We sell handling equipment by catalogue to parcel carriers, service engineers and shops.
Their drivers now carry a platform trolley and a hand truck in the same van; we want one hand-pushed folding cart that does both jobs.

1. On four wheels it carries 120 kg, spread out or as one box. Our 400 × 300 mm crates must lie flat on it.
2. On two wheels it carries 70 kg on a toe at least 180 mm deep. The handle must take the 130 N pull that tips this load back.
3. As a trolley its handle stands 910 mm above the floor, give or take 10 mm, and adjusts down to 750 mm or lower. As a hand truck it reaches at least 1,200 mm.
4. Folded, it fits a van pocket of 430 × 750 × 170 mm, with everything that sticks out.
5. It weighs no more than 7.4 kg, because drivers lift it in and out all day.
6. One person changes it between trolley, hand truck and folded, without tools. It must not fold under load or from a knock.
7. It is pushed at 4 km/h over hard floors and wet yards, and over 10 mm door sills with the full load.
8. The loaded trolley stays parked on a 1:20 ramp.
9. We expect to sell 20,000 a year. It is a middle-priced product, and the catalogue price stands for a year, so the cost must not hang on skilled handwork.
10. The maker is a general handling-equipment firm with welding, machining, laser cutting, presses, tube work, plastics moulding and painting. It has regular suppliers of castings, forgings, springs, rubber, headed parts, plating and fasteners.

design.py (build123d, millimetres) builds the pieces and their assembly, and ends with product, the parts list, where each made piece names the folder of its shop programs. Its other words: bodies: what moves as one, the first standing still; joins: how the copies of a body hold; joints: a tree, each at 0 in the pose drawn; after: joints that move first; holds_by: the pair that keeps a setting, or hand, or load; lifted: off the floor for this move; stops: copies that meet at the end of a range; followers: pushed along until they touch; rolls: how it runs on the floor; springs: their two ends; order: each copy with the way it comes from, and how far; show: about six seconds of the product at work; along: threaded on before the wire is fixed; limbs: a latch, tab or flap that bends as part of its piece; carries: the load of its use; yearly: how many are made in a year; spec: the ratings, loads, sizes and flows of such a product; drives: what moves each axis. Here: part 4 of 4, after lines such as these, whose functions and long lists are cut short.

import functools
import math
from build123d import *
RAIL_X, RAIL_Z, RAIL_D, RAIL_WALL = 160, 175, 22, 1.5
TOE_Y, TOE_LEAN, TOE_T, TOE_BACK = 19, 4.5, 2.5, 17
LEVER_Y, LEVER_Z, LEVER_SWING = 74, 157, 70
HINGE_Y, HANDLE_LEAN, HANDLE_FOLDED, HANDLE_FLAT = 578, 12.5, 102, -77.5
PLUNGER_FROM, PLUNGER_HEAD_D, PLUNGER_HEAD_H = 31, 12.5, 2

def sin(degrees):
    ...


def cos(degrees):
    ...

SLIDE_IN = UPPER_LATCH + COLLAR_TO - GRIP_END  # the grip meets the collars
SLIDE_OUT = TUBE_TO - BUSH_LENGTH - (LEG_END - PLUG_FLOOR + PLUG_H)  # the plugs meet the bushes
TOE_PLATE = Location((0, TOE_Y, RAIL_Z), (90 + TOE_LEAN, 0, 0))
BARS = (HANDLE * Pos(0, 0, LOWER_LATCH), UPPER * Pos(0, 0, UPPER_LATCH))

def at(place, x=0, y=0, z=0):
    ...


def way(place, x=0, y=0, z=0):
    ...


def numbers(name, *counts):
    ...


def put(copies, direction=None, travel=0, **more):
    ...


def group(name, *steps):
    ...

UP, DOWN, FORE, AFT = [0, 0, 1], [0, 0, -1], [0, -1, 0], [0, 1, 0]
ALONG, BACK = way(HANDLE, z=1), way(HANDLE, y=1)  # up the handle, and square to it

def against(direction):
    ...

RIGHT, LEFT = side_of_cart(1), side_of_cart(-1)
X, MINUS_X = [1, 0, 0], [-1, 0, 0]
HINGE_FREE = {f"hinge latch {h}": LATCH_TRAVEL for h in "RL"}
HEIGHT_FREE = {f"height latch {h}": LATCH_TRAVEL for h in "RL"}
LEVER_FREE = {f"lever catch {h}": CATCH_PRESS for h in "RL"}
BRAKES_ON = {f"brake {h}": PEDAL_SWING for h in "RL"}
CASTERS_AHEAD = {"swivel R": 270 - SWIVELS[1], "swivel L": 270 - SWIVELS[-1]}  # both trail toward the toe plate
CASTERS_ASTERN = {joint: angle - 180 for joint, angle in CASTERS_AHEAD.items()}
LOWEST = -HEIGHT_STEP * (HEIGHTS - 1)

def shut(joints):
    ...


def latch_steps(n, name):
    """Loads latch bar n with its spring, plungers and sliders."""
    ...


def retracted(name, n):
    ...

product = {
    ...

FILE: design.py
    "joints": [
        # the click leaves hold it open, and the folded handle keeps it down; in between it sinks
        {"name": "toe plate", "type": "hinge", "on": "frame", "moves": "toe plate", "at": [0, TOE_Y, RAIL_Z], "axis": X, "range": [-90 - TOE_LEAN, 0],
         "holds_by": ["click R", "Toe plate-1"]},
        {"name": "lever", "type": "hinge", "on": "frame", "moves": "lever", "at": [0, LEVER_Y, LEVER_Z], "axis": X, "range": [0, LEVER_SWING], "lifted": True,
         "after": LEVER_FREE, "holds_by": ["lever catch R", "Wheel mount R-1"]},
        # only folding forward needs the bow pushed in and the toe plate down; the casters turn ahead by their weight as the cart is stood up
        {"name": "handle", "type": "hinge", "on": "frame", "moves": "handle", "at": [0, HINGE_Y, RAIL_Z], "axis": X, "range": [HANDLE_FLAT, HANDLE_FOLDED],
         "after": {**HINGE_FREE, **HEIGHT_FREE, "height": LOWEST, "toe plate": -90 - TOE_LEAN, **CASTERS_AHEAD},
         "lifted": True, "holds_by": ["Lower plunger-1", "Index plate-1"]},
        {"name": "height", "type": "slide", "on": "handle", "moves": "bow", "at": at(BARS[1]), "axis": ALONG, "range": [SLIDE_IN, SLIDE_OUT],
         "after": HEIGHT_FREE, "holds_by": ["Upper plunger-1", "Upper tube-1"]},
        *RIGHT["joints"], *LEFT["joints"],
    ],
    "stops": [
        {"joint": "toe plate", "at": 0, "between": ["Toe plate-1", "Hinge block R-1"]},
        {"joint": "toe plate", "at": -90 - TOE_LEAN, "between": ["Toe plate-1", "Wheel mount R-1"]},
        {"joint": "lever", "at": 0, "between": ["Lever-1", "Carrier R-1"]},
        {"joint": "lever", "at": LEVER_SWING, "between": ["Lever-1", "Crossmember-1"]},
        {"joint": "handle", "at": HANDLE_FLAT, "between": ["Stop pin-1", "Index plate-1"]},
        {"joint": "handle", "at": HANDLE_FOLDED, "between": ["Stop pin-1", "Index plate-1"]},
        {"joint": "height", "at": SLIDE_IN, "between": ["Grip-1", "Collar R-1"]},
        {"joint": "height", "at": SLIDE_OUT, "between": ["Plug-1", "Stop bush-1"]},
        *RIGHT["stops"], *LEFT["stops"],
    ],
    "limbs": RIGHT["limbs"] + LEFT["limbs"],
    "followers": RIGHT["followers"] + LEFT["followers"],
    "springs": [*({"copy": f"Latch spring-{n + 1}", "from": [f"{name} latch L", at(BARS[n], -PLUNGER_FROM)],
                   "to": [f"{name} latch R", at(BARS[n], PLUNGER_FROM)]} for n, name in enumerate(("hinge", "height"))), *RIGHT["springs"], *LEFT["springs"]],
    "rolls": {"along": FORE, "wheels": [["wheel R", "Wheel tyre-1"], ["wheel L", "Wheel tyre-2"],
                                        ["caster wheel R", "Caster tyre-1"], ["caster wheel L", "Caster tyre-2"]]},
    "order": [
        *RIGHT["groups"], *LEFT["groups"],
        group("lower handle", *latch_steps(1, "Lower"), put("@leg R", X, 80), put("@leg L", MINUS_X, 80), put(numbers("Bar rivet", 1, 2), against(BACK), 30)),
        group("bow", put("Upper tube-1"), put("Grip-1", in_place="poured")),  # injected round the tube in a mould
        group("upper handle", *latch_steps(2, "Upper"), put("@collar R", X, 55), put("@collar L", MINUS_X, 55), put(numbers("Bar rivet", 3, 4), against(BACK), 30),
              put("@bow", ALONG, 70, aside=retracted("Upper", 2)), put(numbers("Stop bush", 1, 2), against(ALONG), 65, aside=retracted("Upper", 2)),
              put(numbers("Plug", 1, 2), against(ALONG), 25), put("Plug pin-1", X, 30), put("Plug pin-2", MINUS_X, 30)),
        group("handle", put("@upper handle"), put("@lower handle", against(ALONG), 70, aside=retracted("Upper", 2)), put(numbers("Key screw", 1, 2), BACK, 12)),
        group("frame", put("Crossmember-1"), put("Hinge block R-1", X, 40), put("Hinge block L-1", MINUS_X, 40), put(numbers("Block rivet", 3, 4), DOWN, 25),
              put(numbers("Rail", 1, 2), UP, 30), put(numbers("Block rivet", 1, 2), DOWN, 40),
              put("@wheel unit R", AFT, 620), put("@wheel unit L", AFT, 620),
              put("Lever-1", path=[[0, 25 * sin(LEVER_SWING), 25 * cos(LEVER_SWING)], [0, 110, 0]]), put("Wheel pin-5", MINUS_X, 60), put("Wheel pin-6", X, 60),
              put("@caster unit R", AFT, 90), put("@caster unit L", AFT, 90),
              put("Index plate-1", MINUS_X, 10), put("Index plate-2", X, 10), put("Index pin-1", X, 40), put("Index pin-2", MINUS_X, 40),
              put("Front deck-1", UP, 40), put("Rear deck-1", UP, 50), put(numbers("Magnet", 1, 2), UP, 10), put(numbers("Deck rivet", *range(1, 9)), UP, 15)),
        put("@handle"), put("@frame", FORE, 120, aside=retracted("Lower", 1)),
        put("Hinge nut-1", MINUS_X, 10), put("Hinge nut-2", X, 10), put("Handle pin-1", X, 85), put("Handle pin-2", MINUS_X, 85),
        put("Click leaf-1", X, 50), put("Click leaf-2", MINUS_X, 50),
        put("Toe plate-1", path=[way(TOE_PLATE, y=4), [0, -45, 0]]), put("Wheel pin-3", X, 60), put("Wheel pin-4", MINUS_X, 60),
    ],
    "show": [
        {"move": BRAKES_ON, "seconds": 0.3}, {"move": shut(BRAKES_ON), "seconds": 0.3},
        {"move": CASTERS_ASTERN | {"roll": 300}, "seconds": 1},
        {"move": CASTERS_AHEAD | {"roll": 0}, "seconds": 1},
        {"move": HEIGHT_FREE, "seconds": 0.2}, {"move": {"height": LOWEST, "toe plate": -90 - TOE_LEAN}, "seconds": 0.7},
        {"move": shut(HEIGHT_FREE) | HINGE_FREE | LEVER_FREE, "seconds": 0.2},
        {"move": {"handle": HANDLE_FOLDED, "lever": LEVER_SWING}, "seconds": 1.1},
        {"move": {"handle": HANDLE_FLAT, "lever": 0}, "seconds": 1.3},
        {"move": HEIGHT_FREE | shut(LEVER_FREE), "seconds": 0.2}, {"move": {"height": 0, "toe plate": 0}, "seconds": 0.7},
        {"move": shut(HEIGHT_FREE) | {"handle": 0}, "seconds": 0.7},
        {"move": shut(HINGE_FREE), "seconds": 0.2},
    ],
    "carries": [{"on": ["Front deck-1", "Rear deck-1"], "newtons": 1180}],
    "spec": {"size": [None, None, 910], "grams": 7400,
             "loads": [{"on": "Toe plate-1", "newtons": 690, "way": FORE, "at": at(TOE_PLATE, 0, 112, TOE_BACK)},  # 70 kg spread over the plate
                       {"on": "Grip-1", "newtons": 130, "way": FORE}]},  # what it takes to tip that load onto the wheels
}
